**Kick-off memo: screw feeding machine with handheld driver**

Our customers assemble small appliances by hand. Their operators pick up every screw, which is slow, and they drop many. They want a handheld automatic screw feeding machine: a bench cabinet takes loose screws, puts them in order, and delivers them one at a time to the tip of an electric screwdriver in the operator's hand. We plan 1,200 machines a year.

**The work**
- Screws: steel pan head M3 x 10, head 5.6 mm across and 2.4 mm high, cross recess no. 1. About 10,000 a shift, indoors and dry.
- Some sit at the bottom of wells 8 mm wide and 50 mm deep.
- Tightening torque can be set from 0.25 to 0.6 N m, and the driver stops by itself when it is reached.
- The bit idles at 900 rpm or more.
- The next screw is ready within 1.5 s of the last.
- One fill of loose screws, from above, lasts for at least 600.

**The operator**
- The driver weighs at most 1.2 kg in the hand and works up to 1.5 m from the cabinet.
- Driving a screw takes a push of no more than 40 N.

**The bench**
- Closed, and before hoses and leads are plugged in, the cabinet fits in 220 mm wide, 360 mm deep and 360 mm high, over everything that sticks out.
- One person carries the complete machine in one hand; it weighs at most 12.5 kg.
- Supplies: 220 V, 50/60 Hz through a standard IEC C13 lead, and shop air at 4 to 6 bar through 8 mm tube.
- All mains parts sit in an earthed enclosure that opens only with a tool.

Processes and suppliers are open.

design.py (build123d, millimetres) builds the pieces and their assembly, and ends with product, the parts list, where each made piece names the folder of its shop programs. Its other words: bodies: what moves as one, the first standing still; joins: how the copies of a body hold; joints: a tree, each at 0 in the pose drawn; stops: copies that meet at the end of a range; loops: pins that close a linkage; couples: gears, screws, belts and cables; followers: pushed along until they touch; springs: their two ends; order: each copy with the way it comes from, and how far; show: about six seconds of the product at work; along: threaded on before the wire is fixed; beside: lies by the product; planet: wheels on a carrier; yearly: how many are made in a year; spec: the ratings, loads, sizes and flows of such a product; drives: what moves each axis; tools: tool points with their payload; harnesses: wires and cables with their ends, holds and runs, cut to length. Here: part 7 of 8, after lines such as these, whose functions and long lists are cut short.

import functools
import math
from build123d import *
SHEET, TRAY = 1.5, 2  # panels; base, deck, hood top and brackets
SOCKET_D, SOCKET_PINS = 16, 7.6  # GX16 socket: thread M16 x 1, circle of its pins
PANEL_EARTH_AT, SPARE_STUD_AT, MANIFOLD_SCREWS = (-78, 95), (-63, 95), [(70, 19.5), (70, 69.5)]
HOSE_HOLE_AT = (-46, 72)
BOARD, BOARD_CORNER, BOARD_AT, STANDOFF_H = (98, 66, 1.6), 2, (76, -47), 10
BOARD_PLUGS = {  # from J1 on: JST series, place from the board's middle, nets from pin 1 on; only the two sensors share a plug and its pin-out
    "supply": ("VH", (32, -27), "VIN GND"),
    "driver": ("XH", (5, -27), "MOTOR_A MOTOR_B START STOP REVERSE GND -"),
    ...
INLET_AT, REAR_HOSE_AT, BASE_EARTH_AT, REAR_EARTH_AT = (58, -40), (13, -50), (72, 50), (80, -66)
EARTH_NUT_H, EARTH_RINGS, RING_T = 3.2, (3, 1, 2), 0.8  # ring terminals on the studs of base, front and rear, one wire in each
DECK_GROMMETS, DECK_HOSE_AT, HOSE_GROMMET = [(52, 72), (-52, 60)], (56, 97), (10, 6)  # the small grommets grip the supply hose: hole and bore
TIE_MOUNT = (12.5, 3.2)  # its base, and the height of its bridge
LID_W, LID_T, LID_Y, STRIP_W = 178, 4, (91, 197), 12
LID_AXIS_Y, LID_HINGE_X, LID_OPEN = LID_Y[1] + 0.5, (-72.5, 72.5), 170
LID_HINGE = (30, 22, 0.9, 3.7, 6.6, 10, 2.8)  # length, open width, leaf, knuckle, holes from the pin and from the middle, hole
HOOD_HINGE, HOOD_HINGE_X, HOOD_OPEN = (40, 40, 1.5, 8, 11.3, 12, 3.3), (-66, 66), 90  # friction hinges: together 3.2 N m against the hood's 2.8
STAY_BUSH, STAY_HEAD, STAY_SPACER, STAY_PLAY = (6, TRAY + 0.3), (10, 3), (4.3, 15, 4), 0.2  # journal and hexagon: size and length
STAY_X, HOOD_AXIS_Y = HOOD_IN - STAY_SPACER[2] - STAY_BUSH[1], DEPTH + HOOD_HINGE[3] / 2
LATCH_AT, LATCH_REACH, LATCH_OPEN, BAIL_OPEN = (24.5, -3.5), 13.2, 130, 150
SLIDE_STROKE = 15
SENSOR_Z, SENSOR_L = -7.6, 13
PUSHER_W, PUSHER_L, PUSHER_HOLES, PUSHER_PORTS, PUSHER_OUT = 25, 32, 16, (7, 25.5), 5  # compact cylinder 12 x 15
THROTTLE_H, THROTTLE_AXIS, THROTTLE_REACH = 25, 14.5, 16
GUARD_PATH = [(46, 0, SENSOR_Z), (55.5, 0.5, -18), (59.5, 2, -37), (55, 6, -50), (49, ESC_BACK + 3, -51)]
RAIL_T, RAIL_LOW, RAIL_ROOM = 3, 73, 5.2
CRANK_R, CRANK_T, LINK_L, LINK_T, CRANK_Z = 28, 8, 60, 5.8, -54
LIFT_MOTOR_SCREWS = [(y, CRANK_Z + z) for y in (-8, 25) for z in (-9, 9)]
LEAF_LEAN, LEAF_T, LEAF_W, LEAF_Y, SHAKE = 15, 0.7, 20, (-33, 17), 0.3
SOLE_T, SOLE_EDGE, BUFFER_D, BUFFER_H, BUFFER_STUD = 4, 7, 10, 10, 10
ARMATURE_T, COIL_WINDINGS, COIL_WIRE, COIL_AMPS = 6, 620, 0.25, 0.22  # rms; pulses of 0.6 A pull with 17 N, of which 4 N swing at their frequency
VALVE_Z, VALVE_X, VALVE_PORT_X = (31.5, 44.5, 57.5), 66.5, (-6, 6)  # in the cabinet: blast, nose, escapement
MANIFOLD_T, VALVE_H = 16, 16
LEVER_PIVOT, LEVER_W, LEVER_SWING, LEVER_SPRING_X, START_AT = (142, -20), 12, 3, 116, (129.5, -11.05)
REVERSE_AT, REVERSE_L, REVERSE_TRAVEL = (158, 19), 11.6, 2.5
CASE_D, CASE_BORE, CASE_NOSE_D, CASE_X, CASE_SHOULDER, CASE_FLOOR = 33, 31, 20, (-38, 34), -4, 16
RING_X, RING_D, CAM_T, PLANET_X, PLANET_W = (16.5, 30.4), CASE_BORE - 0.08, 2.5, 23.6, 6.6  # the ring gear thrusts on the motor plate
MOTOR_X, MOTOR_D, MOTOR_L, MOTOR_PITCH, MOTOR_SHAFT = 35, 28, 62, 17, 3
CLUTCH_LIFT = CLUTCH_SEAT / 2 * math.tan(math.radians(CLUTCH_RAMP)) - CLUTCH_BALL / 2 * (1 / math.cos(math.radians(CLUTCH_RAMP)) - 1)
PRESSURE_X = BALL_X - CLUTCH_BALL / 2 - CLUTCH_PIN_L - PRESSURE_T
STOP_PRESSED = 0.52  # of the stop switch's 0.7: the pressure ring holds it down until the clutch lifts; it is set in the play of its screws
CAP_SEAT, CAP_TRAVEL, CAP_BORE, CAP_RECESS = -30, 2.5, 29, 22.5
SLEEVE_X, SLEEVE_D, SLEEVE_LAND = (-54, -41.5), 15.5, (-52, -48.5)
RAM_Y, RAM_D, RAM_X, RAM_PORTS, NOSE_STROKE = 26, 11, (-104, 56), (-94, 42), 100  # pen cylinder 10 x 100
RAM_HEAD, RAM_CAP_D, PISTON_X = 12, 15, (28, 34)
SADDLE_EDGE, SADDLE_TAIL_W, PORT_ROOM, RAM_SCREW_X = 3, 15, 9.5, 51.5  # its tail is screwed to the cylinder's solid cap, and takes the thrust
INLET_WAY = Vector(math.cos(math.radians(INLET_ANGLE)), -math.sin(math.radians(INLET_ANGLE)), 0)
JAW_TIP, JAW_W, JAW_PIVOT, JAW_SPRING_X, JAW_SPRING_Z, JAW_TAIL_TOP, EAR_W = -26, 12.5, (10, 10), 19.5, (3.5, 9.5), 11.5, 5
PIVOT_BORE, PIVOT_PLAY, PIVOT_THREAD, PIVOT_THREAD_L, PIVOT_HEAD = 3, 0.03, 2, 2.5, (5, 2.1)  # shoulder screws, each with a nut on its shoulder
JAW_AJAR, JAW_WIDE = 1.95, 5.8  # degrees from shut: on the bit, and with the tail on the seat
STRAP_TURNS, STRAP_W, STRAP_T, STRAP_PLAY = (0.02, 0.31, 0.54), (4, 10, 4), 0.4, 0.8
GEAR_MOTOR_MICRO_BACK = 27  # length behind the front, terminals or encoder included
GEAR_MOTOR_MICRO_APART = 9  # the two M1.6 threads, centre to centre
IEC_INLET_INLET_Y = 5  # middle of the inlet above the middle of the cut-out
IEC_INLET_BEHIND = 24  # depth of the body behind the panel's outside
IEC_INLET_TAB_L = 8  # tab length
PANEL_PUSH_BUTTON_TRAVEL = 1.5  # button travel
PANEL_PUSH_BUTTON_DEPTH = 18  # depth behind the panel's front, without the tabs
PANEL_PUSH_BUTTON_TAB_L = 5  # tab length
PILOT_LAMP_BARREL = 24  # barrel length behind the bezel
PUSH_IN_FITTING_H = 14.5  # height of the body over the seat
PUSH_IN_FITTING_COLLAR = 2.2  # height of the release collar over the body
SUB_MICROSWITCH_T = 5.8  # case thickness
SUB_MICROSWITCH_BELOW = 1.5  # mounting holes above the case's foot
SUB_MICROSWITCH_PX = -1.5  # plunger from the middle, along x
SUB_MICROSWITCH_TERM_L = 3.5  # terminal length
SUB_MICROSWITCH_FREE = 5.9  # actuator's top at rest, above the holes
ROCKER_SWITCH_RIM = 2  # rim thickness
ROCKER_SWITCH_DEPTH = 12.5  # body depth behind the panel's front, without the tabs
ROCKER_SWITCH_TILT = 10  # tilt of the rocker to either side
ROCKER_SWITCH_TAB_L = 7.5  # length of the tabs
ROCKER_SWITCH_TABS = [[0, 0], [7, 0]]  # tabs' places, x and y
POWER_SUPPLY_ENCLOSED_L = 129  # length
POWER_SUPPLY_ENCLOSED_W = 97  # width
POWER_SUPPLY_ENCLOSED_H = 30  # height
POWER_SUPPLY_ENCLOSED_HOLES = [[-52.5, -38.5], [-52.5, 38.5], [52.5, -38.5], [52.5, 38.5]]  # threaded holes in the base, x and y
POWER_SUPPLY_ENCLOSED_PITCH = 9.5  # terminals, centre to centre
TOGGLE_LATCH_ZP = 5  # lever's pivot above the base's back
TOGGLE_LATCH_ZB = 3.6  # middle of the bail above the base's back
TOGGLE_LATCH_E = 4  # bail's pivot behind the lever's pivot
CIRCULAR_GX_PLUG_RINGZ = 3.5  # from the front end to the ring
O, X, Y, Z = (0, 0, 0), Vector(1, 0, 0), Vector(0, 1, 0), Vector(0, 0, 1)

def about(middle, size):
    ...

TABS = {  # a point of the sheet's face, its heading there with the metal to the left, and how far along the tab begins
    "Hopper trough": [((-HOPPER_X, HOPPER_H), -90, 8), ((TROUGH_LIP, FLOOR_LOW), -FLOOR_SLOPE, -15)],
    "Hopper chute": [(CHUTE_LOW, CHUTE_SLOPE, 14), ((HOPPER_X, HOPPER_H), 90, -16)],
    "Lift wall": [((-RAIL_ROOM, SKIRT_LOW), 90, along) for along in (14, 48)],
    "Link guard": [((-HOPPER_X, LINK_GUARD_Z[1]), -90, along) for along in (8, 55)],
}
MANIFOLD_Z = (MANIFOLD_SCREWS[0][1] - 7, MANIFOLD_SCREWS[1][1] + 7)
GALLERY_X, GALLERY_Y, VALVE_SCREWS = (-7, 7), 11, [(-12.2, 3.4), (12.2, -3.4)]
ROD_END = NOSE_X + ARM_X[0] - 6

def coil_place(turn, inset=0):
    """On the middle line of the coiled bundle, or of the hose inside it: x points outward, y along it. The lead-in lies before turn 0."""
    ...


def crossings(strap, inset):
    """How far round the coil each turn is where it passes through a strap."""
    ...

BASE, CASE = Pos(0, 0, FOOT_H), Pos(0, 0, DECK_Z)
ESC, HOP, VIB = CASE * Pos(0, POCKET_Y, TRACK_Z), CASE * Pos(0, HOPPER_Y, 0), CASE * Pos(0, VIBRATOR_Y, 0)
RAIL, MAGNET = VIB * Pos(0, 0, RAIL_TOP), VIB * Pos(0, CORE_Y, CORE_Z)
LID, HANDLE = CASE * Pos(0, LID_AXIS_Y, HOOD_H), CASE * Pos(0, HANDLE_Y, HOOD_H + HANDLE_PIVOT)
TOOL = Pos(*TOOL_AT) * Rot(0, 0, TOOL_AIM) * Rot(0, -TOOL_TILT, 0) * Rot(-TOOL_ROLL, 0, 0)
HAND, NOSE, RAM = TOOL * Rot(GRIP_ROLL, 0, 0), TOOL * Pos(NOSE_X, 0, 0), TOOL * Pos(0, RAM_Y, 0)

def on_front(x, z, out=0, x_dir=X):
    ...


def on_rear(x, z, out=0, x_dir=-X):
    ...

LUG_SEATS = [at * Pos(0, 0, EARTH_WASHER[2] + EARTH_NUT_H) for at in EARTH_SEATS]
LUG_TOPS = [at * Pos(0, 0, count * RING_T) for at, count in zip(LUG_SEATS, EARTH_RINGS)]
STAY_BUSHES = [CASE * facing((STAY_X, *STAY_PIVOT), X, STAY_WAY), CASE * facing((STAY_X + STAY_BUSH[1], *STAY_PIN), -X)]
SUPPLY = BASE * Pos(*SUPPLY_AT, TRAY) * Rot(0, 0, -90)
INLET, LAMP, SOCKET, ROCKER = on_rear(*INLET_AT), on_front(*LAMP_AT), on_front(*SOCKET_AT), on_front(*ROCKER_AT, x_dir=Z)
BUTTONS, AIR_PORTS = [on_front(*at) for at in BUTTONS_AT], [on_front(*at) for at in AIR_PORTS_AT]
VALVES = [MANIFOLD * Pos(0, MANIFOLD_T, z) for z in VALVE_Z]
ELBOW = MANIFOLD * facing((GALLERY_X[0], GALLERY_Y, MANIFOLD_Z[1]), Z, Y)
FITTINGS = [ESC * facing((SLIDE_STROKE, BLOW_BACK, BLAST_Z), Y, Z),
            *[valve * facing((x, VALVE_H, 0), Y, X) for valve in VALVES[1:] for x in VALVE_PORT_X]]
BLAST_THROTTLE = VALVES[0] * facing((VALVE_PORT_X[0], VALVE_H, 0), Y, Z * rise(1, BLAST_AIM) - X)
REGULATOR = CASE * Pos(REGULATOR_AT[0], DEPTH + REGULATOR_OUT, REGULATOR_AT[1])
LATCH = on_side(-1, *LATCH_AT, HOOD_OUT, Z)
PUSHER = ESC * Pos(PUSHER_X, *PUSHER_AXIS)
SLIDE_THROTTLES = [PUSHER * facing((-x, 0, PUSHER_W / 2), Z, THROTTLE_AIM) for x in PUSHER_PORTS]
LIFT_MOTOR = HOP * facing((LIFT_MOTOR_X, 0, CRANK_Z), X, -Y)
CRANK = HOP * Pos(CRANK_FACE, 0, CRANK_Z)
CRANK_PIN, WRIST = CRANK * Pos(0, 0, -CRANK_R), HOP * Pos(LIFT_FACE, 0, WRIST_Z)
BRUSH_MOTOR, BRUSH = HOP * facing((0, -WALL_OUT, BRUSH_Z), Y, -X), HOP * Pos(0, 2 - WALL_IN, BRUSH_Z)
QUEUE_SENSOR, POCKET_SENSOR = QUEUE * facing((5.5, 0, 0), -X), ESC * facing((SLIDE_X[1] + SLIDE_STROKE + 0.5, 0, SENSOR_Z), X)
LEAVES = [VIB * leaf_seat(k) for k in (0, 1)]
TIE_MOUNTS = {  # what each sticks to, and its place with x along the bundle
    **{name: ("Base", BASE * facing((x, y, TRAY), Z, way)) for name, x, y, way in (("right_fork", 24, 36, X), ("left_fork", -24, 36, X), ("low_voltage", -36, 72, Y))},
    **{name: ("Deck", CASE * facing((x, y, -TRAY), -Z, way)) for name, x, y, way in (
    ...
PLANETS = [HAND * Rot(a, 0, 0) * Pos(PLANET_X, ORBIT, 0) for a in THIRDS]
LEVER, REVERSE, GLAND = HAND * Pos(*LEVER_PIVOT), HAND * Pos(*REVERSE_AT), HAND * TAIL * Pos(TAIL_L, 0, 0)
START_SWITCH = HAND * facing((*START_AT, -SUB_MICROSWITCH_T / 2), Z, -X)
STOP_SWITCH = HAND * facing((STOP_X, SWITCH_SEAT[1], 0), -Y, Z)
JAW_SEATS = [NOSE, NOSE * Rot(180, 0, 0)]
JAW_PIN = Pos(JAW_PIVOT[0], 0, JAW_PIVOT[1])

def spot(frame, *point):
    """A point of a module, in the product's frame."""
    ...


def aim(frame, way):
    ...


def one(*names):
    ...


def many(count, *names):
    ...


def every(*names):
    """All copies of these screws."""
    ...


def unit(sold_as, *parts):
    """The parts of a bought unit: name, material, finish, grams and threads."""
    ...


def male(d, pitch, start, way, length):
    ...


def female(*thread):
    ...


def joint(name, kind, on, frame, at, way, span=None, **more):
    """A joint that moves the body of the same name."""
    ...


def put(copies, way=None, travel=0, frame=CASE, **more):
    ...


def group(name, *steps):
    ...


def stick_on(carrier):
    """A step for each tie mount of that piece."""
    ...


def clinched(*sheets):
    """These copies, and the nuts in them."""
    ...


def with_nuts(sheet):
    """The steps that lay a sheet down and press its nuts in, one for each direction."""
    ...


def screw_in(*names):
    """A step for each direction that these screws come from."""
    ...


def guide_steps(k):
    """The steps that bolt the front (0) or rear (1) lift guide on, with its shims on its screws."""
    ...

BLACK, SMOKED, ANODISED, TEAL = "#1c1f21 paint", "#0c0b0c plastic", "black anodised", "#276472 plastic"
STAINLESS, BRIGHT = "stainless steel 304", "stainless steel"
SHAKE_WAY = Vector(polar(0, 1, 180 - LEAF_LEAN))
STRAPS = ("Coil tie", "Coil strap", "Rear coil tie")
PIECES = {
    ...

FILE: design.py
    "Cap stop ring": {"bought": "round wire snap ring DIN 7993 A20, on a shaft 20, wire 2", "material": "spring steel", "finish": "blackened steel", "grams": 1.44},
    **unit("toothed lock washer DIN 6797 A 3.2, 3.2 x 6 x 0.4", ("Bonding washer", "spring steel", "zinc steel", 0.05)),
    **unit("toothed lock washer DIN 6797 A 4.3, 4.3 x 8 x 0.5", ("Earth washer", "spring steel", "zinc steel", 0.14)),
    **unit("serrated lock washer DIN 6798 A 4.3, 4.3 x 8 x 0.5", ("Lug washer", "spring steel", "zinc steel", 0.14)),
    **unit("self-adhesive cable tie mount 12.5 x 12.5, for ties of 2.5", ("Tie mount", "pa66", "white plastic", 0.25)),
    **unit("shim washer 3.2 x 6 x 0.5", ("Guide shim", STAINLESS, BRIGHT, 0.08)),
    **unit("round spacer 3.2 x 6 x 3.2", ("Keeper spacer", STAINLESS, BRIGHT, 0.5)),
    **unit("round spacer 4.3 x 15 x 4", ("Stay spacer", STAINLESS, BRIGHT, 5.1)),
    **unit("wide washer 4.3 x 12 x 1", ("Rod washer", STAINLESS, BRIGHT, 0.8)),
    **unit("shoulder screw 5 x 6, M4, 12.9", ("Crank pin", "alloy steel 12.9", "blackened steel", 3.4, male(4, 0.7, (0, 0, -2), -Z, 6))),
    **unit("shoulder screw 5 x 16, M4, 12.9", ("Wrist pin", "alloy steel 12.9", "blackened steel", 4.9, male(4, 0.7, (0, 0, -2), -Z, 6))),
    **unit("pan head shoulder screw 3 x 12.5, M2, hardened stainless", ("Jaw pivot screw", "stainless steel 420", BRIGHT, 1, male(PIVOT_THREAD, 0.4, (0, 0, -JAW_W), -Z, PIVOT_THREAD_L))),
    **unit("hexagon standoff M3 x 10, tapped through", ("Standoff", "brass", "brass", 1.6, female(3, 0.5, O, Z, STANDOFF_H))),
    **unit("rubber foot 20 x 12, screw hole M4, 9 kg", ("Foot", "rubber", "black rubber", 3.36), ("Foot washer", "zinc steel", "zinc steel", 0.58)),
    **{name: {"bought": f"adhesive strapping tape, {width} wide", "material": "PP", "finish": "white plastic", "grams": 0.06 * width, "flexible": True} for name, width in zip(STRAPS, STRAP_W)},
    **{name: {"bought": f"rubber grommet for a {hole} mm hole, {hole} x {bore}, {panel} mm panel", "material": "rubber", "finish": "black rubber", "grams": grams, "flexible": True}
       for name, hole, bore, panel, grams in (("Panel grommet", 14, 8, SHEET, 1.2), ("Deck grommet", 25, 19, TRAY, 3),
                                              ("Rear hose grommet", *HOSE_GROMMET, SHEET, 0.7), ("Deck hose grommet", *HOSE_GROMMET, TRAY, 0.7))},
    **unit("vibration bobbin 10 x 10, M4 male and female, 55 Shore A", ("Rubber buffer", "rubber", "black rubber", 3, male(4, 0.7, (0, 0, BUFFER_H), Z, BUFFER_STUD), female(4, 0.7, O, Z, 4.6))),
    **unit("self-adhesive warning label 60 x 30", ("Warning label", "PVC", "#cfdcf0 plastic", 0.5)),
    **unit("self-adhesive legend label 30 x 65", ("Legend label", "PVC", "#3a3d3f plastic", 0.5)),
    **unit("self-adhesive rating label 78 x 53", ("Rating label", "PVC", "#d8dad8 plastic", 1.1)),
    **unit("self-adhesive serial label 35 x 7", ("Serial label", "PVC", "#d8dad8 plastic", 0.1)),
    **unit("butt hinge 30 x 22, stainless", ("Lid hinge", STAINLESS, BRIGHT, 3.8), ("Lid hinge leaf", STAINLESS, BRIGHT, 2.6)),
    **unit("friction torque hinge 40 x 40, 1.6 N m, stainless", ("Hood hinge", STAINLESS, BRIGHT, 20), ("Hood hinge leaf", STAINLESS, BRIGHT, 11)),
    **unit("folding handle, 90 centres, 5 mm bar, studs M4, 300 N", ("Handle", "steel", "chrome", 20), ("Handle mount", "steel", "chrome", 4.5, male(4, 0.7, O, -Z, 8))),
    **unit("toggle latch 40 x 15, wire bail, zinc steel, 200 N", *[(name, "zinc steel", "zinc steel", grams) for name, grams in (("Latch base", 1.8), ("Latch lever", 2.5), ("Latch bail", 1.1))]),
    **unit("long keeper 22 x 15 for a wire bail, zinc steel, 250 N", ("Catch plate", "zinc steel", "zinc steel", 2.2)),
    **unit("nylon strip brush 2 x 14, 19 high", ("Bristle strip", "PA6", "black plastic", 0.4)),
    **unit("magnetised screwdriver bit PH1 x 180, shank ISO 1173 E 6.3", ("Bit", "tool steel", "nickel", 21)),  # it carries the screw beyond the jaws

    **unit("enclosed power supply 24 V 108 W, 4.5 A, 129 x 97 x 30", ("Terminal cover", "pc", "clear", 2),
           ("Power supply", "aluminium", "aluminium", 340, *[female(3, 0.5, (*at, 0), Z, 2) for at in POWER_SUPPLY_ENCLOSED_HOLES])),
    **unit("IEC appliance inlet C14, 10 A, with fuse, snap-in, 1.5 mm panel", ("Mains inlet", "pa6", "black plastic", 17)),
    **unit("rectangular rocker switch 21 x 15, cut-out 19.2 x 13, 1-pole, 6 A", ("Mains switch", "pa66", "black plastic", 2.8), ("Mains rocker", "pa66", "black plastic", 0.9)),
    **unit("panel indicator lamp 12 mm, LED, 24 V DC, red", ("Lamp", "brass", "nickel", 11.8, male(12, 1, O, -Z, 22)), ("Lamp lens", "pc", "#a3122a plastic", 0.21),
           ("Lamp nut", "brass", "nickel", 1.7, female(12, 1, (0, 0, -SHEET), -Z, 2.5))),
    **unit("panel push button 12 mm, momentary, flush, 2 A", ("Button body", STAINLESS, BRIGHT, 5, male(12, 0.75, O, -Z, 12)), ("Button", STAINLESS, BRIGHT, 0.8),
           ("Button nut", "brass", "nickel", 1.1, female(12, 0.75, (0, 0, -SHEET), -Z, 3))),
    **unit("GX aviation panel socket GX16-7, 7 pins, 200 V, 5 A", ("Driver socket", "zinc alloy", "nickel", 8, male(SOCKET_D, 1, (0, 0, 8), -Z, 15.5)),
           ("Socket insert", "phenolic", "black plastic", 0.9), ("Socket pins", "brass", "nickel", 0.8), ("Socket nut", "brass", "nickel", 2.8, female(SOCKET_D, 1, (0, 0, -SHEET), -Z, 3))),
    **unit("GX aviation plug GX16-7, 7 contacts, 7 mm cable, 200 V, 5 A", ("Driver plug", "zinc alloy", "nickel", 15.2), ("Plug insert", "phenolic", "black plastic", 1.5),
           ("Plug contacts", "brass", "brass", 1.03), ("Plug ring", "zinc alloy", "nickel", 5.8, female(SOCKET_D, 1, (0, 0, CIRCULAR_GX_PLUG_RINGZ), Z, 8.6))),
    **unit("touch display module 2.2 inch, SPI, 3.3 V 0.3 W", ("Display", "glass", "#22302e plastic", 22)),
    **unit("reflective photoelectric sensor M4, nose 3 x 16, narrow beam, range 20, 24 V NPN, with spring guard", ("Pocket sensor", STAINLESS, BRIGHT, 1.2, male(4, 0.7, O, Z, 11))),
    "Lead guard": {"bought": "reflective photoelectric sensor M4, nose 3 x 16, narrow beam, range 20, 24 V NPN, with spring guard", "material": STAINLESS, "finish": BRIGHT, "grams": 2, "flexible": True},
    **unit("reflective photoelectric sensor M4, nose 3 x 8, narrow beam, range 10, 24 V NPN", ("Queue sensor", STAINLESS, BRIGHT, 1.2, male(4, 0.7, O, Z, 11))),
    **unit("worm gear motor 24 V 30 rpm, 0.5 N m, 46 x 32, shaft 6 mm", ("Lift motor", "nickel steel", "nickel", 52), ("Lift motor tags", "brass", "brass", 0.22), ("Lift motor shaft", "steel", "steel", 8.6),
           ("Lift gearbox", "zinc alloy", "zinc alloy", 95, *[female(3, 0.5, (-y, z - CRANK_Z, 0), -Z, 5) for y, z in LIFT_MOTOR_SCREWS])),
    **unit("micro metal gear motor N20, 12 V, 100 rpm", ("Brush motor shaft", "steel", "steel", 1.5),
           ("Brush motor", "steel", "zinc steel", 8.5, *[female(1.6, 0.35, (x, 0, 0), -Z, 1.5) for x in about(0, GEAR_MOTOR_MICRO_APART)])),
    **unit("brushed DC motor 28 x 62, 24 V 24 W, 5200 rpm, 0.2 N m stalled, shaft 3 with a flat", ("Driver motor shaft", "steel", "steel", 2.2),
           ("Driver motor", "steel", "zinc steel", 160, *[female(2.5, 0.45, (0, y, 0), X, 4.5) for y in about(0, MOTOR_PITCH)])),
    **unit("subminiature microswitch 12.8 x 6.5 x 5.8, gold contacts 0.1 A 30 V DC, PCB", ("Microswitch", "pbt", "black plastic", 0.45), ("Microswitch plunger", "pbt", "red plastic", 0.01), ("Microswitch tags", "brass", "nickel", 0.07)),
    **unit("slide switch, one changeover, 50 V 0.5 A", ("Reverse switch", "steel", "nickel", 0.5), ("Reverse slider", "pom", "#b5202c plastic", 0.1)),
    **unit("clamping cable gland with bend protection, 6 mm cable, holds 60 N", ("Cable gland", "pa6", "black plastic", 1.7), ("Strain relief", "rubber", "black rubber", 2.8)),

    **unit("miniature filter-regulator with gauge and bracket, 0.5 to 7 bar, push-in 8 and 6", ("Filter regulator", "aluminium", "#4a4d50 plastic", 110)),
    **unit("manifold for three 10 mm valves, ports M5",
           ("Valve manifold", "aluminium", "aluminium", 72, *[female(5, 0.8, (x, GALLERY_Y, MANIFOLD_Z[1]), -Z, 6) for x in GALLERY_X],
            *[female(4, 0.7, (x - VALVE_X, 0, z), Y, 7.2) for x, z in MANIFOLD_SCREWS], *[female(2, 0.4, (x, MANIFOLD_T, z + up), -Y, 5) for z in VALVE_Z for x, up in VALVE_SCREWS])),
    **unit("solenoid air valve 2/2, 24 V 1 W, port M5, 7 bar", ("Blast valve", "aluminium", "light grey plastic", 30, female(5, 0.8, (VALVE_PORT_X[0], VALVE_H, 0), -Y, 5))),
    **unit("solenoid air valve 5/2, 24 V 1 W, ports M5, 7 bar", ("Cylinder valve", "aluminium", "light grey plastic", 32, *[female(5, 0.8, (x, VALVE_H, 0), -Y, 5) for x in VALVE_PORT_X])),
    **unit("push-in pneumatic elbow M5, 6 mm tube, 10 bar", ("Supply elbow", "brass", "nickel", 8, male(5, 0.8, O, -Z, 4))),
    **unit("sintered silencer M5", ("Silencer", "bronze", "brass", 3, male(5, 0.8, O, -Z, 4))),
    **unit("miniature one-touch connector M5, 4 mm tube, hexagon 8, 10 bar", ("Fitting", "brass", "nickel", 3.8, male(5, 0.8, O, -Z, 4)), ("Fitting collar", "pom", "black plastic", 0.14)),
    **unit("push-in bulkhead union M12, 4 mm tube, 10 bar", ("Air port", "brass", "nickel", 18, male(12, 1, O, -Z, 19)), ("Air port nut", "brass", "nickel", 1.9, female(12, 1, (0, 0, -SHEET), -Z, 4)),
           ("Black port collar", "pom", "black plastic", 0.2), ("White port collar", "pom", "white plastic", 0.2)),
    **unit("elbow flow control M5, 4 mm tube, meter-out", ("Slide throttle stem", "brass", "nickel", 3.8, male(5, 0.8, O, -Z, 3.5)), ("Slide throttle", "pbt", "white plastic", 3),
           ("Blast throttle stem", "brass", "nickel", 3.8, male(5, 0.8, O, -Z, 3.5)), ("Blast throttle", "pbt", "white plastic", 3)),
    **unit("elbow flow control M5, 4 mm tube, meter-out, metal", ("Nose throttle stem", "brass", "nickel", 3.8, male(5, 0.8, O, -Z, 3.5)),
           ("Front nose throttle", "aluminium", "nickel", 5), ("Rear nose throttle", "aluminium", "grey anodised", 5)),
    **unit("compact air cylinder 12 x 15, double acting, ports M5", ("Slide piston", STAINLESS, BRIGHT, 9, female(3, 0.5, (PUSHER_OUT, 0, 0), -X, 8)),
           ("Slide cylinder", "aluminium", "aluminium", 40, *[female(5, 0.8, (-x, 0, PUSHER_W / 2), -Z, 4.5) for x in PUSHER_PORTS])),
    **unit("pen air cylinder 10 x 100, double acting, ports M5, cap tapped M3", ("Nose piston", STAINLESS, BRIGHT, 17, male(4, 0.7, (ROD_END, 0, 0), X, 18)),
           ("Nose cylinder", STAINLESS, BRIGHT, 26, female(5, 0.8, (RAM_PORTS[0], RAM_HEAD / 2, 0), -Y, 3.5)),
           ("Nose cylinder cap", "aluminium", ANODISED, 9, female(5, 0.8, (RAM_PORTS[1], RAM_HEAD / 2, 0), -Y, 3.5), female(3, 0.5, (RAM_SCREW_X, RAM_HEAD / 2, 0), -Y, RAM_HEAD))),
}

BODIES = {
    "frame": one("Base"),
    "hood": [*clinched(*one("Hood top", "Hood left", "Hood right", "Handle beam"), *many(2, "Window cleat")),
             *one("Front window", "Oil cover", "Hinge strip", "Catch plate", "Stay spacer"), "Stay bush-2",
             *many(2, "Catch nut", "Handle mount", "Handle nut", "Lid hinge", "Hood hinge leaf"),
             *every("Catch screw", "Hood hinge screw", "Left hood screw", "Right hood screw", "Window screw", "Oil cover screw", "Strip screw", "Stay pin screw")],
    "stay": one("Hood stay"),
    "lid": [*one("Lid", "Lid knob", "Knob nut"), *many(2, "Lid hinge leaf"), *many(4, "Lid insert"), *every("Lid screw")],
    "handle": one("Handle"),
    "latch": one("Latch lever"),
    "bail": one("Latch bail"),
    "rocker": one("Mains rocker"),
    "bit button": ["Button-1"],
    "feed button": ["Button-2"],
    "crank": one("Crank", "Lift motor shaft", "Crank pin", "Crank set screw"),
    "link": one("Link"),
    "lift": one("Lift plate", "Wrist pin", "Link spacer"),
    "brush": one("Brush holder", "Brush motor shaft", "Bristle strip", "Brush set screw"),
    "rail": [*one("Rail carrier", "Armature", "Left rail", "Right rail", "Rail spacer", "Hold-down post", "Hold-down"), "Leaf clamp-3", "Leaf clamp-4",
             *every("Upper leaf screw", "Armature screw", "Rail screw", "Post screw", "Hold-down screw")],
    "slide": one("Notched slide", "Slide piston", "Rod button"),
    "nose": [*one("Nose holder", "Nose piston", "Jaw seat", "Seat nut", "Inlet tube", "Inlet set screw", "Rod washer"), *many(2, "Rod nut")],
    **{f"jaw {k}": [f"Jaw-{k}", f"Jaw pivot screw-{k}", f"Jaw pivot nut-{k}", f"Jaw spring screw-{k}"] for k in (1, 2)},
    "spindle": [*one("Spindle", "Planet carrier", "Bit", "Chuck ball", "Snap ring"), *many(3, "Planet pin"), *many(2, "Bearing inner ring")],
    "rotor": one("Driver motor shaft", "Sun pinion"),
    **{f"planet {k}": [f"Planet-{k}"] for k in (1, 2, 3)},
    "clutch ring": one("Ring gear", "Clutch cam"),
    "clutch lift": [*one("Pressure ring"), *many(3, "Clutch pin", "Clutch ball")],
    "torque cap": one("Torque cap", "Cap lock screw"),
    "chuck sleeve": one("Chuck sleeve"),
    "start lever": one("Start lever", "Tappet screw"),
    "start switch": ["Microswitch plunger-1"],
    "stop switch": ["Microswitch plunger-2"],
    "reverse": one("Reverse slider"),
}

PLUNGER_AT = (SUB_MICROSWITCH_PX, SUB_MICROSWITCH_FREE, SUB_MICROSWITCH_T / 2)
JOINTS = [
    joint("hood", "hinge", "frame", CASE, (0, HOOD_AXIS_Y, 0), -X, (0, HOOD_OPEN), after={"latch": LATCH_OPEN, "bail": BAIL_OPEN}, holds_by=one("Hood hinge", "Hood hinge leaf")),
    joint("stay", "hinge", "frame", STAY_BUSHES[0], (0, 0, STAY_BUSH[1] / 2), -Z),
    joint("lid", "hinge", "hood", LID, (0, 0, LID_T + LID_HINGE[3] / 2), -X, (0, LID_OPEN), holds_by="hand"),
    joint("handle", "hinge", "hood", HANDLE, O, X, (0, 98), holds_by=one("Handle mount", "Handle")),
    joint("latch", "hinge", "frame", LATCH, (0, 0, TOGGLE_LATCH_ZP), Y, (0, LATCH_OPEN), holds_by="hand"),  # shut, the bail's pull holds it past centre
    joint("bail", "hinge", "latch", LATCH, (-TOGGLE_LATCH_E, 0, TOGGLE_LATCH_ZB), -Y, (0, BAIL_OPEN)),
    joint("rocker", "hinge", "frame", ROCKER, (0, 0, ROCKER_SWITCH_RIM / 2), Y, (0, 2 * ROCKER_SWITCH_TILT)),
    *[joint(name, "slide", "frame", at, O, -Z, (0, PANEL_PUSH_BUTTON_TRAVEL)) for name, at in zip(("bit button", "feed button"), BUTTONS)],
    joint("crank", "hinge", "frame", CRANK, O, X),
    joint("link", "hinge", "crank", CRANK_PIN, O, X),
    joint("lift", "slide", "frame", WRIST, O, Z, (0, 2 * CRANK_R)),
    joint("brush", "hinge", "frame", BRUSH, O, Y),
    joint("rail", "slide", "frame", VIB, (0, 0, RAIL_LOW), SHAKE_WAY, (-SHAKE, SHAKE)),  # it swings on the leaves, and the base the other way on its buffers
    joint("slide", "slide", "frame", PUSHER, O, X, (0, SLIDE_STROKE)),
    joint("nose", "slide", "frame", RAM, (RAM_X[0], 0, 0), -X, (0, NOSE_STROKE)),  # to change the bit it is run out and, with the bit unchucked, swung aside round the rod
    *[joint(f"jaw {k + 1}", "hinge", "nose", seat * JAW_PIN, O, Y, (-JAW_AJAR, JAW_WIDE - JAW_AJAR)) for k, seat in enumerate(JAW_SEATS)],
    joint("clutch ring", "hinge", "frame", HAND, (RING_X[0], 0, 0), -X, holds_by=one("Clutch ball", "Clutch cam")),
    # Spindle and rotor run in bearings of the gear case and the motor, not in the ring gear: when the clutch slips, the spindle stands and the rotor turns on
    joint("spindle", "hinge", "clutch ring", HAND, O, -X),
    joint("rotor", "hinge", "clutch ring", HAND, (MOTOR_X, 0, 0), -X),
    *[joint(f"planet {k + 1}", "hinge", "spindle", at, O, -X) for k, at in enumerate(PLANETS)],
    joint("clutch lift", "slide", "frame", HAND, (PRESSURE_X, 0, 0), -X, (0, CLUTCH_LIFT)),
    joint("torque cap", "screw", "frame", HAND, (CAP_SEAT, 0, 0), X, about(0, 720 * CAP_TRAVEL), pitch=1, holds_by=one("Cap lock screw", "Gear case")),
    joint("chuck sleeve", "slide", "spindle", HAND, (SLEEVE_X[0], 0, 0), X, (0, CASE_X[0] - SLEEVE_X[1])),
    joint("start lever", "hinge", "frame", LEVER, O, -Z, (0, LEVER_SWING)),
    joint("start switch", "slide", "frame", START_SWITCH, PLUNGER_AT, -Y, (0, 0.7)),
    joint("stop switch", "slide", "frame", STOP_SWITCH, PLUNGER_AT, -Y, (-STOP_PRESSED, 0.7 - STOP_PRESSED)),
    joint("reverse", "slide", "frame", REVERSE, O, X, (0, REVERSE_TRAVEL)),
]

ORDER = [
    *with_nuts("Base-1"), *stick_on("Base"),
    put(many(4, "Foot", "Foot washer"), -Z, 15), *screw_in("Foot screw", "Base earth stud"),
    put(["Earth washer-1"], Z, 15), put(["Earth nut-1"], Z, 15),
    put(one("Power supply", "Terminal cover"), Z, 40), put(many(4, "Supply washer"), -Z, 15), *screw_in("Supply screw"),
    group("shield", *with_nuts("Drip shield-1")), put(["@shield"], Z, 50), *screw_in("Shield screw"),

    group("rear", *with_nuts("Rear panel-1"), put(one("Mains inlet"), Y, 40), put(one("Rear hose grommet"), Y, 10),
          *screw_in("Rear earth stud"), put(["Earth washer-3"], -Y, 15), put(["Earth nut-3"], -Y, 15)),
    put(["@rear"], Y, 40),

    group("deck", *with_nuts("Deck-1"), put(many(2, "Deck grommet") + one("Deck hose grommet"), Z, 10), *stick_on("Deck"),
          group("lift drive", *with_nuts("Motor hanger-1"), put(one("Lift gearbox", "Lift motor", "Lift motor tags", "Lift motor shaft"), -X, 40), *screw_in("Lift motor screw"),
                put(one("Crank"), X, 15), *screw_in("Crank set screw")),
          put(["@lift drive"], -Z, 20), *screw_in("Hanger screw"),
          group("stay", put(one("Stay bracket")), put(one("Hood stay"), X, 10), put(one("Stay bush"), X, 10), *screw_in("Stay pivot screw")),
          put(["@stay"], Z, 20), *screw_in("Bracket screw"),
          group("hopper", put(one("Hopper rear")), put(one(*TABS), -Y, 10), put(one("Hopper front"), -Y, 10), *stick_on("Hopper front"),
                *guide_steps(0), *guide_steps(1),
                put(one("Brush motor", "Brush motor shaft"), -Y, 30), put(many(2, "Brush washer"), Y, 5), *screw_in("Brush motor screw"),
                group("brush", put(one("Brush holder")), put(one("Bristle strip"), -Z, 10)),
                put(["@brush"], Y, 15), *screw_in("Brush set screw"),
                group("queue sensor", put(one("Sensor bracket")), put(one("Queue sensor"), X, 15), put(["Sensor nut-1"], X, 18), put(["Sensor nut-2"], -X, 25)),
                put(one("Passage plate"), -Y, 30), put(["@queue sensor"], -Y, 30), *screw_in("Gate screw"),
                group("lift", put(one("Lift plate")), put(one("Link spacer"), -X, 10), put(one("Link"), -X, 10), put(one("Wrist pin"), -X, 22)),
                put(["@lift"], -Z, 110)),
          put(["@hopper"], Z, 100), *screw_in("Hopper screw"), put(one("Crank pin"), X, 40),
          group("vibrator", put(one("Vibrator base")), put(one("Vibrator spine"), X, 10), *screw_in("Spine screw"),
                put(many(2, "Rubber buffer"), -Z, 15), put(one("Front sole"), -Z, 10), *screw_in("Front buffer screw"),
                group("magnet", put(one("Coil bobbin")), put(one("Magnet coil"), in_place="wound"), put(one("Magnet core"), Y, 20)),
                put(["@magnet"], Z, 20), *screw_in("Core screw"),
                group("rail", put(one("Rail carrier")), put(one("Armature"), -Z, 10), *screw_in("Armature screw"),
                      put(one("Right rail"), X, 20), put(one("Rail spacer"), -X, 20), put(one("Left rail"), -X, 20), *screw_in("Rail screw"),
                      put(one("Hold-down post"), X, 20), put(one("Hold-down"), -X, 20), *screw_in("Post screw", "Hold-down screw")),
                *[put([f"{name}-{k + 1}"], Y, 15, at) for name in ("Leaf spring", "Leaf clamp") for k, at in enumerate(LEAVES)], *screw_in("Lower leaf screw"),
                put(["@rail"], X, 45),
                *[put([f"Leaf clamp-{k + 3}"], X, 35) for k in (0, 1)], *screw_in("Upper leaf screw")),
          put(["@vibrator"], -Y, 220),
          group("counterweight", put(one("Counterweight")), put(many(4, "Rubber buffer")[2:], -Z, 15), put(one("Rear sole"), -Z, 10), *screw_in("Rear buffer screw")),
          put(["@counterweight"], Y, 25), *screw_in("Counterweight screw", "Sole screw")),
    put(["@deck"], Z, 110), put(many(2, "Bonding washer"), Y, 10), *screw_in("Rear screw"), put(one("Filter regulator"), Y, 60), *screw_in("Regulator screw"),

    group("front", *with_nuts("Front panel-1"), put(one("Warning label", "Legend label"), -Y, 10), put(one("Panel grommet"), Y, 15), *stick_on("Front panel"),
          put(one("Mains switch", "Mains rocker"), -Y, 25), put(one("Lamp", "Lamp lens"), -Y, 30), put(many(2, "Button body", "Button"), -Y, 30),
          put(one("Driver socket", "Socket insert", "Socket pins"), -Y, 25), put([*many(2, "Air port"), *one("Black port collar", "White port collar")], -Y, 35),
          *screw_in("Panel earth stud", "Spare stud"), put(["Earth washer-2"], Y, 15), put([*one("Lamp nut", "Socket nut", "Stud nut"), *many(2, "Button nut", "Air port nut"), "Earth nut-2"], Y, 30),
          group("blow block", put(one("Blow block")), put(one("Outlet spigot"), -Z, 10), put(one("Fitting", "Fitting collar"), Y, 10),
                put(one("Front block", "Rodding cover"), -Y, 10), *screw_in("Blow block screw", "Rodding screw")),
          put(one("Cylinder cheek", "Sensor cheek", "Slide body"), -Y, 15), *screw_in("Cheek screw"),
          put(["@blow block"], -Y, 50), *screw_in("Front block screw"),
          group("slide cylinder", put(one("Slide cylinder", "Slide piston")), put(one("Rod button"), X, 10), put(many(2, "Slide throttle stem", "Slide throttle"), Z, 10)),
          put(["@slide cylinder"], -X, 85), *screw_in("Cylinder screw"),
          put(one("Notched slide"), Z, 45), put(one("Track plate"), Z, 35), put(one("Keeper spacer"), Z, 30), put(one("Head keeper"), Z, 30), *screw_in("Track screw"),
          put(["Sensor nut-3"], -Y, 40), *screw_in("Slide stop screw"), put(one("Pocket sensor"), X, 60), put(one("Lead guard"), in_place="threaded"),
          group("valves", put(one("Valve manifold")), put(one("Blast valve") + many(2, "Cylinder valve"), Y, 10), *screw_in("Valve screw"), put(one("Supply elbow", "Silencer"), Z, 10),
                put([f"{name}-{k}" for k in range(2, 6) for name in ("Fitting", "Fitting collar")], Y, 15), put(one("Blast throttle stem", "Blast throttle"), Y, 15)),
          put(["@valves"], Y, 30), *screw_in("Manifold screw")),
    put(["@front"], -Y, 70), *screw_in("Front screw"),
    put(one("Slide guard"), Z, 30), *screw_in("Slide guard screw"),  # once the rail is set to the track
    *[put([f"{name}-{k + 1}"], Z, 10, at) for k, at in enumerate(LUG_TOPS) for name in ("Lug washer", "Lug nut")],

    group("left", *with_nuts("Left panel-1"), put(one("Rating label", "Serial label", "Display bezel"), -X, 10), put(many(4, "Standoff"), X, 10), *screw_in("Bezel screw"),
          group("board", put(one("Control board")), put(one("Display"), -X, 10)),
          put(["@board"], X, 20), *screw_in("Board screw")),
    put(["@left"], -X, 25), put(one("Right panel"), X, 10),
    put(many(4, "Bonding washer")[2:], -X, 10), put(many(6, "Bonding washer")[4:], X, 10), *screw_in("Side screw"),

    group("hood", *with_nuts("Hood top-1"), group("beam", *with_nuts("Handle beam-1")), put(["@beam"], -Z, 185),
          put([*many(2, "Handle mount"), "Handle-1"], Z, 15), put(many(2, "Handle nut"), -Z, 10),
          group("hood left", *with_nuts("Hood left-1")), put(["@hood left"], -X, 20),
          *[step for k in (1, 2) for step in (group(f"cleat {k}", *with_nuts(f"Window cleat-{k}")), put([f"@cleat {k}"], -Y, 20))], *screw_in("Left hood screw"),
          put(one("Catch plate"), -X, 15), *screw_in("Catch screw"), put(many(2, "Catch nut"), X, 6),
          put(one("Front window"), -Y, 10), put(one("Oil cover"), -X, 10), *screw_in("Window screw", "Oil cover screw"),
          group("lid", put(one("Lid")), put(many(4, "Lid insert"), Z, 8), put(one("Lid knob"), Z, 15), put(one("Knob nut"), -Z, 10)),
          put(one("Hinge strip"), Z, 40), put(["@lid"], Z, 40), put(many(2, "Lid hinge", "Lid hinge leaf"), Z, 35), *screw_in("Strip screw", "Lid screw")),
    group("hood right", *with_nuts("Hood right-1"), *screw_in("Stay pin screw"), put(one("Stay spacer"), -X, 12)),
    put(["@hood right"], X, 20), put(["Stay bush-2"], path=[[-6, 0, 0], [0, 0, 25], [6, 0, 0], [0, 0, 130]]),
    put(["@hood"], Z, 180), *screw_in("Right hood screw"), put(many(2, "Hood hinge", "Hood hinge leaf"), Y, 60), *screw_in("Box hinge screw", "Hood hinge screw"),
    put(one("Latch shim"), -X, 15), put(one("Latch base", "Latch lever", "Latch bail"), path=[[0, 0, 2.5], [-15, 0, 0]]), put(every("Latch screw"), path=[[-5.3, 0, 0], [0, 0, -25]]),

    group("driver", put(one("Lower housing")),
          group("drive train", put(one("Gear case")),
                put(["Bearing outer ring-2", "Bearing inner ring-2"], X, 30, HAND),
                # The front bearing is pressed onto the bare spindle by its inner ring, then into the case by its outer ring.
                group("spindle", put(one("Spindle")), put(one("Bearing outer ring", "Bearing inner ring"), X, 65, HAND)),
                put(["@spindle"], -X, 70, HAND), put(many(3, "Clutch pin"), X, 45, HAND), put(many(3, "Clutch ball"), X, 25, HAND),
                group("ring gear", put(one("Ring gear")), put(one("Clutch cam"), -X, 10, HAND)),
                put(["@ring gear"], X, 25, HAND),
                group("carrier", put(one("Planet carrier")), put(many(3, "Planet pin"), X, 10, HAND)),
                put(["@carrier"], X, 25, HAND), put(many(3, "Planet"), X, 15, HAND),
                group("motor", put(one("Driver motor", "Driver motor shaft")), put(one("Motor plate"), -X, 15, HAND), *screw_in("Driver motor screw"), put(one("Sun pinion"), -X, 10, HAND)),
                put(["@motor"], X, 15, HAND), *screw_in("Plate set screw"),
                put(one("Chuck spring"), -X, 25, HAND), put(one("Bit"), -X, 25, HAND), put(one("Chuck ball"), Z, 15, HAND), put(one("Chuck sleeve"), -X, 185, HAND), put(one("Snap ring"), -X, 175, HAND),
                *[put(one(name), -X, 220, HAND) for name in ("Pressure ring", "Clutch spring", "Torque cap", "Cap stop ring")], *screw_in("Cap lock screw"),
                put(["Microswitch-2", "Microswitch plunger-2", "Microswitch tags-2"], -Y, 15, HAND), *screw_in("Stop switch screw")),
          put(["@drive train"], Z, 30, HAND),
          put(one("Microswitch", "Microswitch plunger", "Microswitch tags"), Z, 25, HAND), put(one("Reverse switch", "Reverse slider"), Z, 25, HAND),
          put(one("Cable gland", "Strain relief"), Z, 30, HAND), put(one("Lever pin"), Z, 30, HAND),
          group("lever", put(one("Start lever")), *screw_in("Tappet screw"), put(one("Lever spring"), Y, 10, HAND)),
          put(["@lever"], Z, 30, HAND), put(one("Upper housing"), Z, 30, HAND), *screw_in("Housing screw"),
          group("clamp", put(one("Driver clamp")), put(one("Nose cylinder", "Nose cylinder cap", "Nose piston"), Y, 15, TOOL), put(one("Cylinder saddle"), Y, 15, TOOL), *screw_in("Saddle screw", "Cylinder cap screw"),
                put([*many(2, "Nose throttle stem"), *one("Front nose throttle", "Rear nose throttle")], Y, 10, TOOL), put(["Rod nut-1"], -X, 20, TOOL)),
          put(["@clamp"], -X, 290, TOOL), *screw_in("Clamp set screw"),
          group("nose", put(one("Jaw seat")),
                *[put([f"{name}-{k + 1}"], Z, 20, seat) for name in ("Jaw spring", "Jaw") for k, seat in enumerate(JAW_SEATS)],
                put(many(2, "Jaw pivot screw"), -Y, 25, NOSE), put(many(2, "Jaw pivot nut"), Y, 10, NOSE), *screw_in("Jaw spring screw"),
                put(one("Nose holder"), X, 45, NOSE), put(one("Seat nut"), X, 20, NOSE), put(one("Inlet tube"), INLET_WAY, 40, NOSE), *screw_in("Inlet set screw")),
          put(["@nose"], -X, 150, TOOL), put(one("Rod washer"), -X, 110, TOOL), put(["Rod nut-2"], -X, 110, TOOL)),
    put(["@driver"], X, 60), put(one("Driver plug", "Plug ring", "Plug insert", "Plug contacts"), Z, 30),
    put(many(2, "Hose coupling"), Z, 30), *screw_in("Coupling set screw"), put(one(*STRAPS), in_place="tied"),
]


def end(copy, by, frame, at, out, row=None, **more):
    return {"on": copy, "by": by, "at": spot(frame, *at), "out": aim(frame, out), **({"row": aim(frame, row)} if row else {}), **more}


def loose_end(frame, way):
    return {"by": "open", "at": spot(frame, *O), "out": aim(frame, way)}


def hold(frame, at, way, **more):
    return {"at": spot(frame, *at), "along": aim(frame, way), **more}


def fitting_end(k):
    return end(f"Fitting-{k}", "fitting", FITTINGS[k - 1], (0, 0, PUSH_IN_FITTING_H + PUSH_IN_FITTING_COLLAR), Z)


def earth_ring(stud, layer, angle):
    """A ring terminal in the stack of a stud, counted from 0."""
    return end(one("Base earth stud", "Panel earth stud", "Rear earth stud")[stud], "ring M4", LUG_SEATS[stud] * Rot(0, 0, angle), (0, 0, layer * RING_T), X, Z)


def board_end(name):
    return {"board": "Control board-1", "ref": f"J{list(BOARD_PLUGS).index(name) + 1}", "keyed": "label"}


def supply_terminal(k):
    """In front of the supply's terminals, counted from 0: L, N, earth, two minus, two plus."""
    return POWER_SUPPLY_ENCLOSED_L / 2 - 2, 3 - POWER_SUPPLY_ENCLOSED_W / 2 + (k + 0.5) * POWER_SUPPLY_ENCLOSED_PITCH, POWER_SUPPLY_ENCLOSED_H - 12


def led(*points, frame=CASE):
    """The points that a line is led by."""
    return [spot(frame, *point) for point in points]


def hose(start, finish, colour, d=4, bore=2.5):
    return {"kind": f"{colour} PU hose {d}x{bore}", "d": d, "from": start, "to": finish}


def tied(**bundles):
    """Holds on the tie mounts of these names, each for a bundle so thick."""
    return {name: hold(TIE_MOUNTS[name][1], (0, 0, TIE_MOUNT[1] + d / 2 + 0.2), X, tie=f"Tie mount-{list(TIE_MOUNTS).index(name) + 1}") for name, d in bundles.items()}


def harness(name, ends, holds, *runs, **cores):
    return {"name": name, "after": "@front", "ends": ends, "holds": holds, "runs": list(runs), **cores}


def board_wires(socket, size, *wires):
    """wires: (to, colour, amps) from the socket's pin 1 on."""
    return [[net, f"board.{k + 1}", to, f"{size} {colour}", amps] for k, (net, (to, colour, amps)) in enumerate(zip(BOARD_PLUGS[socket][2].split(), wires))]


def load_leads(name, socket, load, run, **bundles):
    _, plus, _, _, amps = next(row for row in LOADS if row[0] == socket)
    wires = [("load.1", "red", amps) if net == plus else ("load.2", "black", amps) for net in BOARD_PLUGS[socket][2].split() if net != "-"]
    return harness(name, {"board": board_end(socket), "load": load}, tied(**bundles), {"via": ["board", *run, "load"], "cover": "twisted"}, wires=board_wires(socket, "AWG26", *wires))


def sensor_lead(name, socket, sensor, holds, *runs):
    cores = [[net, str(k + 1), str(k + 1), colour, 0.02] for k, (net, colour) in enumerate(zip(BOARD_PLUGS[socket][2].split(), ("brown", "black", "blue")))]
    return harness(name, {"sensor": sensor, "board": {**board_end(socket), "fitted_in_place": True}}, holds, *runs,
                   cables=[{"kind": "3x0.08 sensor cable", "d": 2, "from": "board", "to": "sensor", "cores": cores}])


def strapped(inset):
    """The straps in the order in which a coiled line meets them."""
    return sorted((turn, copy) for strap, copy in enumerate(one(*STRAPS)) for turn in crossings(strap, inset))


def strap_holds(inset):
    """Each turn sticks to the straps' adhesive."""
    return {f"strap {k + 1}": hold(coil_place(turn, inset), O, Y, by="glue", on=copy) for k, (turn, copy) in enumerate(strapped(inset))}


def coiled(inset, turn, name):
    """A run round the coil from strap to strap, with its free lengths; it starts or ends at this turn."""
    stations = sorted([(turn, name), *zip([turn for turn, _ in strapped(inset)], strap_holds(inset))])
    run = [stations[0][1]]
    for (a, _), (b, to) in zip(stations, stations[1:]):
        points = [spot(coil_place(a + (b - a) * k / 12, inset), *O) for k in range(13)]
        run += [int(sum(map(math.dist, points, points[1:]))), *points[2:-1:2], to]
    return run


THROTTLE_MOUTH = (THROTTLE_REACH, 0, THROTTLE_AXIS)
THROTTLE_ENDS = [end(f"Slide throttle-{k + 1}", "fitting", at, THROTTLE_MOUTH, X) for k, at in enumerate(SLIDE_THROTTLES)]
PORT_ENDS = [end(f"Air port-{k + 1}", "fitting", at, (0, 0, -21), -Z) for k, at in enumerate(AIR_PORTS)]
INLET_TABS, ROCKER_TABS = -IEC_INLET_BEHIND - IEC_INLET_TAB_L, -ROCKER_SWITCH_DEPTH - ROCKER_SWITCH_TAB_L
VALVE_NETS = ("BLAST", "NOSE", "SLIDE")
SWITCH_TAGS = (0, -SUB_MICROSWITCH_BELOW - SUB_MICROSWITCH_TERM_L, SUB_MICROSWITCH_T / 2)
DRIVER_CORES = [("MOTOR_A", "red", 1.5), ("MOTOR_B", "blue", 1.5), ("START", "white", 0.01), ("STOP", "yellow", 0.01), ("REVERSE", "grey", 0.01), ("GND", "black", 0.03)]
LOADS = [("driver", "MOTOR_A", "MOTOR_B", 24, 1.5), ("lift", "LIFT_A", "LIFT_B", 24, 0.15), ("brush", "+12V", "BRUSH", 12, 0.05), ("magnet", "SHAKE_A", "SHAKE_B", 24, COIL_AMPS),
         ("panel", "+24V", "LAMP", 24, 0.02), *[("valves", "+24V", name, 24, 0.04) for name in VALVE_NETS]]  # socket, plus, minus, volts, amps

# Supplies: 220 V 0.6 A from the inlet, with a slow fuse of 2.5 A, through the rocker to the power supply; 24 V 4.5 A from there to the control board.
# Earth goes to the studs in rear panel, base and front panel, by toothed washers to deck and sides, and by the hinges to the hood, which covers 24 V only.
# Each stud is locked to a masked, bare spot of its sheet by a toothed washer and a nut; the rings lie on that nut, under a second washer and nut.
# The rocker's receptacles are fully insulated, and the leads' sleeve is drawn over them: a finger can reach them through the deck's left grommet.
# The board drives the screwdriver through the socket and a fuse of 3 A; lift, brush, magnet, valves, lamp and display through one of 1.25 A.
# Screwdriver, lift and magnet have a bridge each that limits the current; the lift is switched off if the queue stays empty for a minute.
# It reads two buttons, two screw sensors and the driver's three switches.
# Air at 4 bar goes from the regulator, which is sealed at that, to the manifold, and from its valves to the blow block, the front ports (nose) and the slide cylinder.
HARNESSES = [
    harness("Air supply", {"regulator": end("Filter regulator-1", "fitting", REGULATOR, (31, 0, 0), X), "manifold": end("Supply elbow-1", "fitting", ELBOW, (20, 0, 12), X)},
            {"rear": hold(on_rear(*REAR_HOSE_AT), (0, 0, -SHEET / 2), Z, by="Rear hose grommet-1"), **tied(air=6), "deck": hold(CASE, (*DECK_HOSE_AT, -TRAY / 2), Z, by="Deck hose grommet-1")},
            ["regulator", 43, "rear", 85, "air", 105, *led((50, 118, -28)), "deck", 135, *led((58, 86, 68)), "manifold"],
            cables=[hose("regulator", "manifold", "blue", 6, 4)]),
    harness("Blast line", {"valve": end("Blast throttle-1", "fitting", BLAST_THROTTLE, THROTTLE_MOUTH, X), "block": fitting_end(1)}, {},
            ["valve", 72, *led((28, 46, 60), (17, 32, 72)), "block"], cables=[hose("valve", "block", "blue")]),
    harness("Nose lines", {"valve out": fitting_end(2), "valve back": fitting_end(3), "port out": PORT_ENDS[0], "port back": PORT_ENDS[1]}, tied(nose=8),
            ["valve out", 120, *led((56, 66, 30), (48, 68, 0), (30, 66, -18)), "nose"], ["valve back", 115, *led((68, 68, 30), (54, 67, 0), (32, 66, -22)), "nose"],
            ["nose", 115, *led((-38, 66, -30), (-54, 48, -58)), "port out"], ["nose", 100, *led((-28, 62, -30), (-33, 42, -58)), "port back"],
            cables=[hose("valve out", "port out", "black"), hose("valve back", "port back", "clear")]),
    harness("Slide lines", {"valve out": fitting_end(4), "valve back": fitting_end(5), "out": THROTTLE_ENDS[1], "back": THROTTLE_ENDS[0]},
            {"panel": hold(on_front(*HOSE_HOLE_AT), (0, 0, -SHEET / 2), Z, by="Panel grommet-1"), **tied(slide_left=8, slide_right=8)},
            ["out", 92, *led((-65, -31, 104), (-60, -21, 82)), "panel"], ["back", 95, *led((-60, -38, 106), (-64, -30, 82)), "panel"],
            {"via": ["panel", 105, *led((-52, 60, 60)), "slide_left"], "cover": "ties"}, ["slide_left", 47, "slide_right"],
            ["slide_right", 71, *led((48, 78, 57)), "valve out"], ["slide_right", 90, *led((62, 82, 57)), "valve back"],
            cables=[hose("out", "valve out", "black"), hose("back", "valve back", "clear")]),
    load_leads("Lift motor leads", "lift", end("Lift motor tags-1", "solder", LIFT_MOTOR, (-68, 0, -13.9), -Z, Y, pitch=16), [125, *led((-60, 128, -30), (-70, 190, -40))]),
    load_leads("Brush motor leads", "brush", end("Brush motor-1", "solder", BRUSH_MOTOR, (0, 0, -GEAR_MOTOR_MICRO_BACK), -Z, X, pitch=8),
               [145, *led((-54, 78, -18), (-50, 66, 0)), "brush", 115, *led((-45, 70, 124), (-15, 54, 128))], brush=2),
    load_leads("Magnet leads", "magnet", end("Magnet coil-1", "lead", MAGNET, (-9.2, 8, 6.5), -X, Y, pitch=3), [140, *led((-50, 68, -20), (-46, 60, 0), (-44, 54, 30), (-30, 50, 56))]),
    sensor_lead("Pocket sensor lead", "pocket", end("Pocket sensor-1", "lead", POCKET_SENSOR, (0, 0, SENSOR_L), Z), tied(pocket=2, pocket_left=2),
                {"via": ["sensor", 95, *led(*GUARD_PATH[1:], frame=ESC), *led((44, 9, 48), (34, 6, 40)), "pocket"], "dressed": True},
                ["pocket", 43, "pocket_left", 120, *led((-42, 22, 34), (-50, 54, 0), (-54, 54, -16)), "board"]),
    sensor_lead("Queue sensor lead", "queue", end("Queue sensor-1", "lead", QUEUE_SENSOR, (0, 0, SENSOR_L), Z), tied(queue=2),
                ["sensor", 39, "queue", 135, *led((-56, 64, 0), (-55, 65, -16)), "board"]),
    harness("Mains",
            {"inlet": end("Mains inlet-1", "spade 6.3", INLET, (0, IEC_INLET_INLET_Y, INLET_TABS), -Z, Y,
                          pins={pin: spot(INLET, x, IEC_INLET_INLET_Y + y, INLET_TABS) for pin, x, y in (("L", 7, -2), ("N", -7, -2), ("PE", 0, 2))}),
             "switch": end("Mains switch-1", "spade 4.8", ROCKER, (ROCKER_SWITCH_TABS[1][0] / 2, 0, ROCKER_TABS), -Z, Y,
                           pins={str(k + 1): spot(ROCKER, *at, ROCKER_TABS) for k, at in enumerate(ROCKER_SWITCH_TABS)}),
             "supply": end("Power supply-1", "ferrule", SUPPLY, supply_terminal(1), X, Y, pitch=POWER_SUPPLY_ENCLOSED_PITCH),
             "base": earth_ring(0, 0, 220), "base supply": earth_ring(0, 1, 140), "base panel": earth_ring(0, 2, 180),
             "rear": earth_ring(2, 0, 90), "rear link": earth_ring(2, 1, 165),
             "panel": earth_ring(1, 0, 90)},
            tied(mains=5.5, mains_front=5.5, right_fork=6, left_fork=5.5, deck_earth=2.5, earth=2.5),
            {"via": ["inlet", 78, "mains", 45, "mains_front", 135, *led((76, 56, -40), (50, 38, -82)), "right_fork", 49,
                     "left_fork", 95, *led((-48, 44, -75), (-48, 54, -48)), "switch"], "cover": "sleeve"},
            ["inlet", 90, *led((68, 174, -42), (80, 200, -40)), "rear"], ["mains", 145, *led((60, 175, -52), (48, 215, -59)), "rear link"],
            ["base", 68, "right_fork"], ["base supply", 50, "right_fork"], ["base panel", 42, "right_fork"], {"via": ["right_fork", 59, *led((4, 55, -82)), "supply"], "cover": "sleeve"},
            ["left_fork", 140, *led((-44, 40, -70), (-42, 46, -25), (-56, 55, 0)), "deck_earth", 60, "earth", 38, "panel"],
            wires=[["L", "inlet.L", "switch.1", "0.75 mm2 brown", 0.6], ["L_ON", "switch.2", "supply.1", "0.75 mm2 brown", 0.6], ["N", "inlet.N", "supply.2", "0.75 mm2 blue", 0.6],
                   *[["PE", a, b, "0.75 mm2 green-yellow"] for a, b in (("inlet.PE", "rear.1"), ("rear link.1", "base.1"), ("base supply.1", "supply.3"), ("base panel.1", "panel.1"))]]),
    harness("Board supply", {"supply": end("Power supply-1", "ferrule", SUPPLY, supply_terminal(4.5), X, -Y, pitch=POWER_SUPPLY_ENCLOSED_PITCH), "board": board_end("supply")}, tied(low_voltage=5),
            {"via": ["supply", 125, *led((32, 66, -64), (-8, 54, -62)), "low_voltage", 78, "board"], "cover": "twisted"},
            wires=board_wires("supply", "AWG18", ("supply.1", "red", 2.2), ("supply.2", "black", 2.2))),
    harness("Panel leads",
            {"board": board_end("panel"), "lamp": end("Lamp-1", "lead", LAMP, (0, 0, -PILOT_LAMP_BARREL), -Z, X, pitch=5),
             **{name: end(f"Button body-{k + 1}", "solder", BUTTONS[k], (0, 0, -PANEL_PUSH_BUTTON_DEPTH - PANEL_PUSH_BUTTON_TAB_L), -Z, X, pitch=5) for k, name in enumerate(("bit", "feed"))}},
            tied(controls=3), {"via": ["board", 120, *led((-40, 58, -66), (-20, 42, -30)), "controls"], "cover": "ties"}, ["controls", 41, "lamp"], ["controls", 60, "bit"], ["controls", 90, "feed"],
            wires=[*board_wires("panel", "AWG26", ("lamp.1", "red", 0.02), ("lamp.2", "orange", 0.02), ("bit.1", "white", 0.01), ("feed.1", "yellow", 0.01), ("bit.2", "black", 0.01)),
                   ["GND", "bit.2", "feed.2", "AWG26 black", 0.01]]),
    harness("Socket leads",
            {"board": board_end("driver"),
             "socket": end("Socket pins-1", "solder", SOCKET, (0, 0, -12), -Z, pins={str(k + 1): spot(SOCKET * Rot(0, 0, 60 * k), SOCKET_PINS / 2, 0, -12) for k in range(6)})},
            tied(driver=4), {"via": ["board", 138, *led((-34, 72, -55), (-8, 56, -24)), "driver", 91, *led((62, 40, -28)), "socket"], "cover": "ties"},
            wires=board_wires("driver", "AWG24", *[(f"socket.{k + 1}", colour, amps) for k, (_, colour, amps) in enumerate(DRIVER_CORES)])),
    harness("Valve leads",
            {"board": board_end("valves"),
             **{name: end(copy, "lead", at, (-30, VALVE_H + 4, 0), Y, X, pitch=3) for name, copy, at in zip(VALVE_NETS, one("Blast valve") + many(2, "Cylinder valve"), VALVES)}},
            {**tied(valves=3), "fork": hold(CASE, (44, 70, 14), Z)},
            {"via": ["board", 90, *led((-45, 92, -18)), "valves", 90, *led((34, 77, -14), (46, 74, 0)), "fork"], "cover": "ties"},
            ["fork", 41, "BLAST"], ["fork", 50, "NOSE"], ["fork", 65, "SLIDE"],
            wires=board_wires("valves", "AWG26", *[(f"{name}.{pin}", colour, 0.04) for name in VALVE_NETS for pin, colour in ((1, "red"), (2, "black"))])),
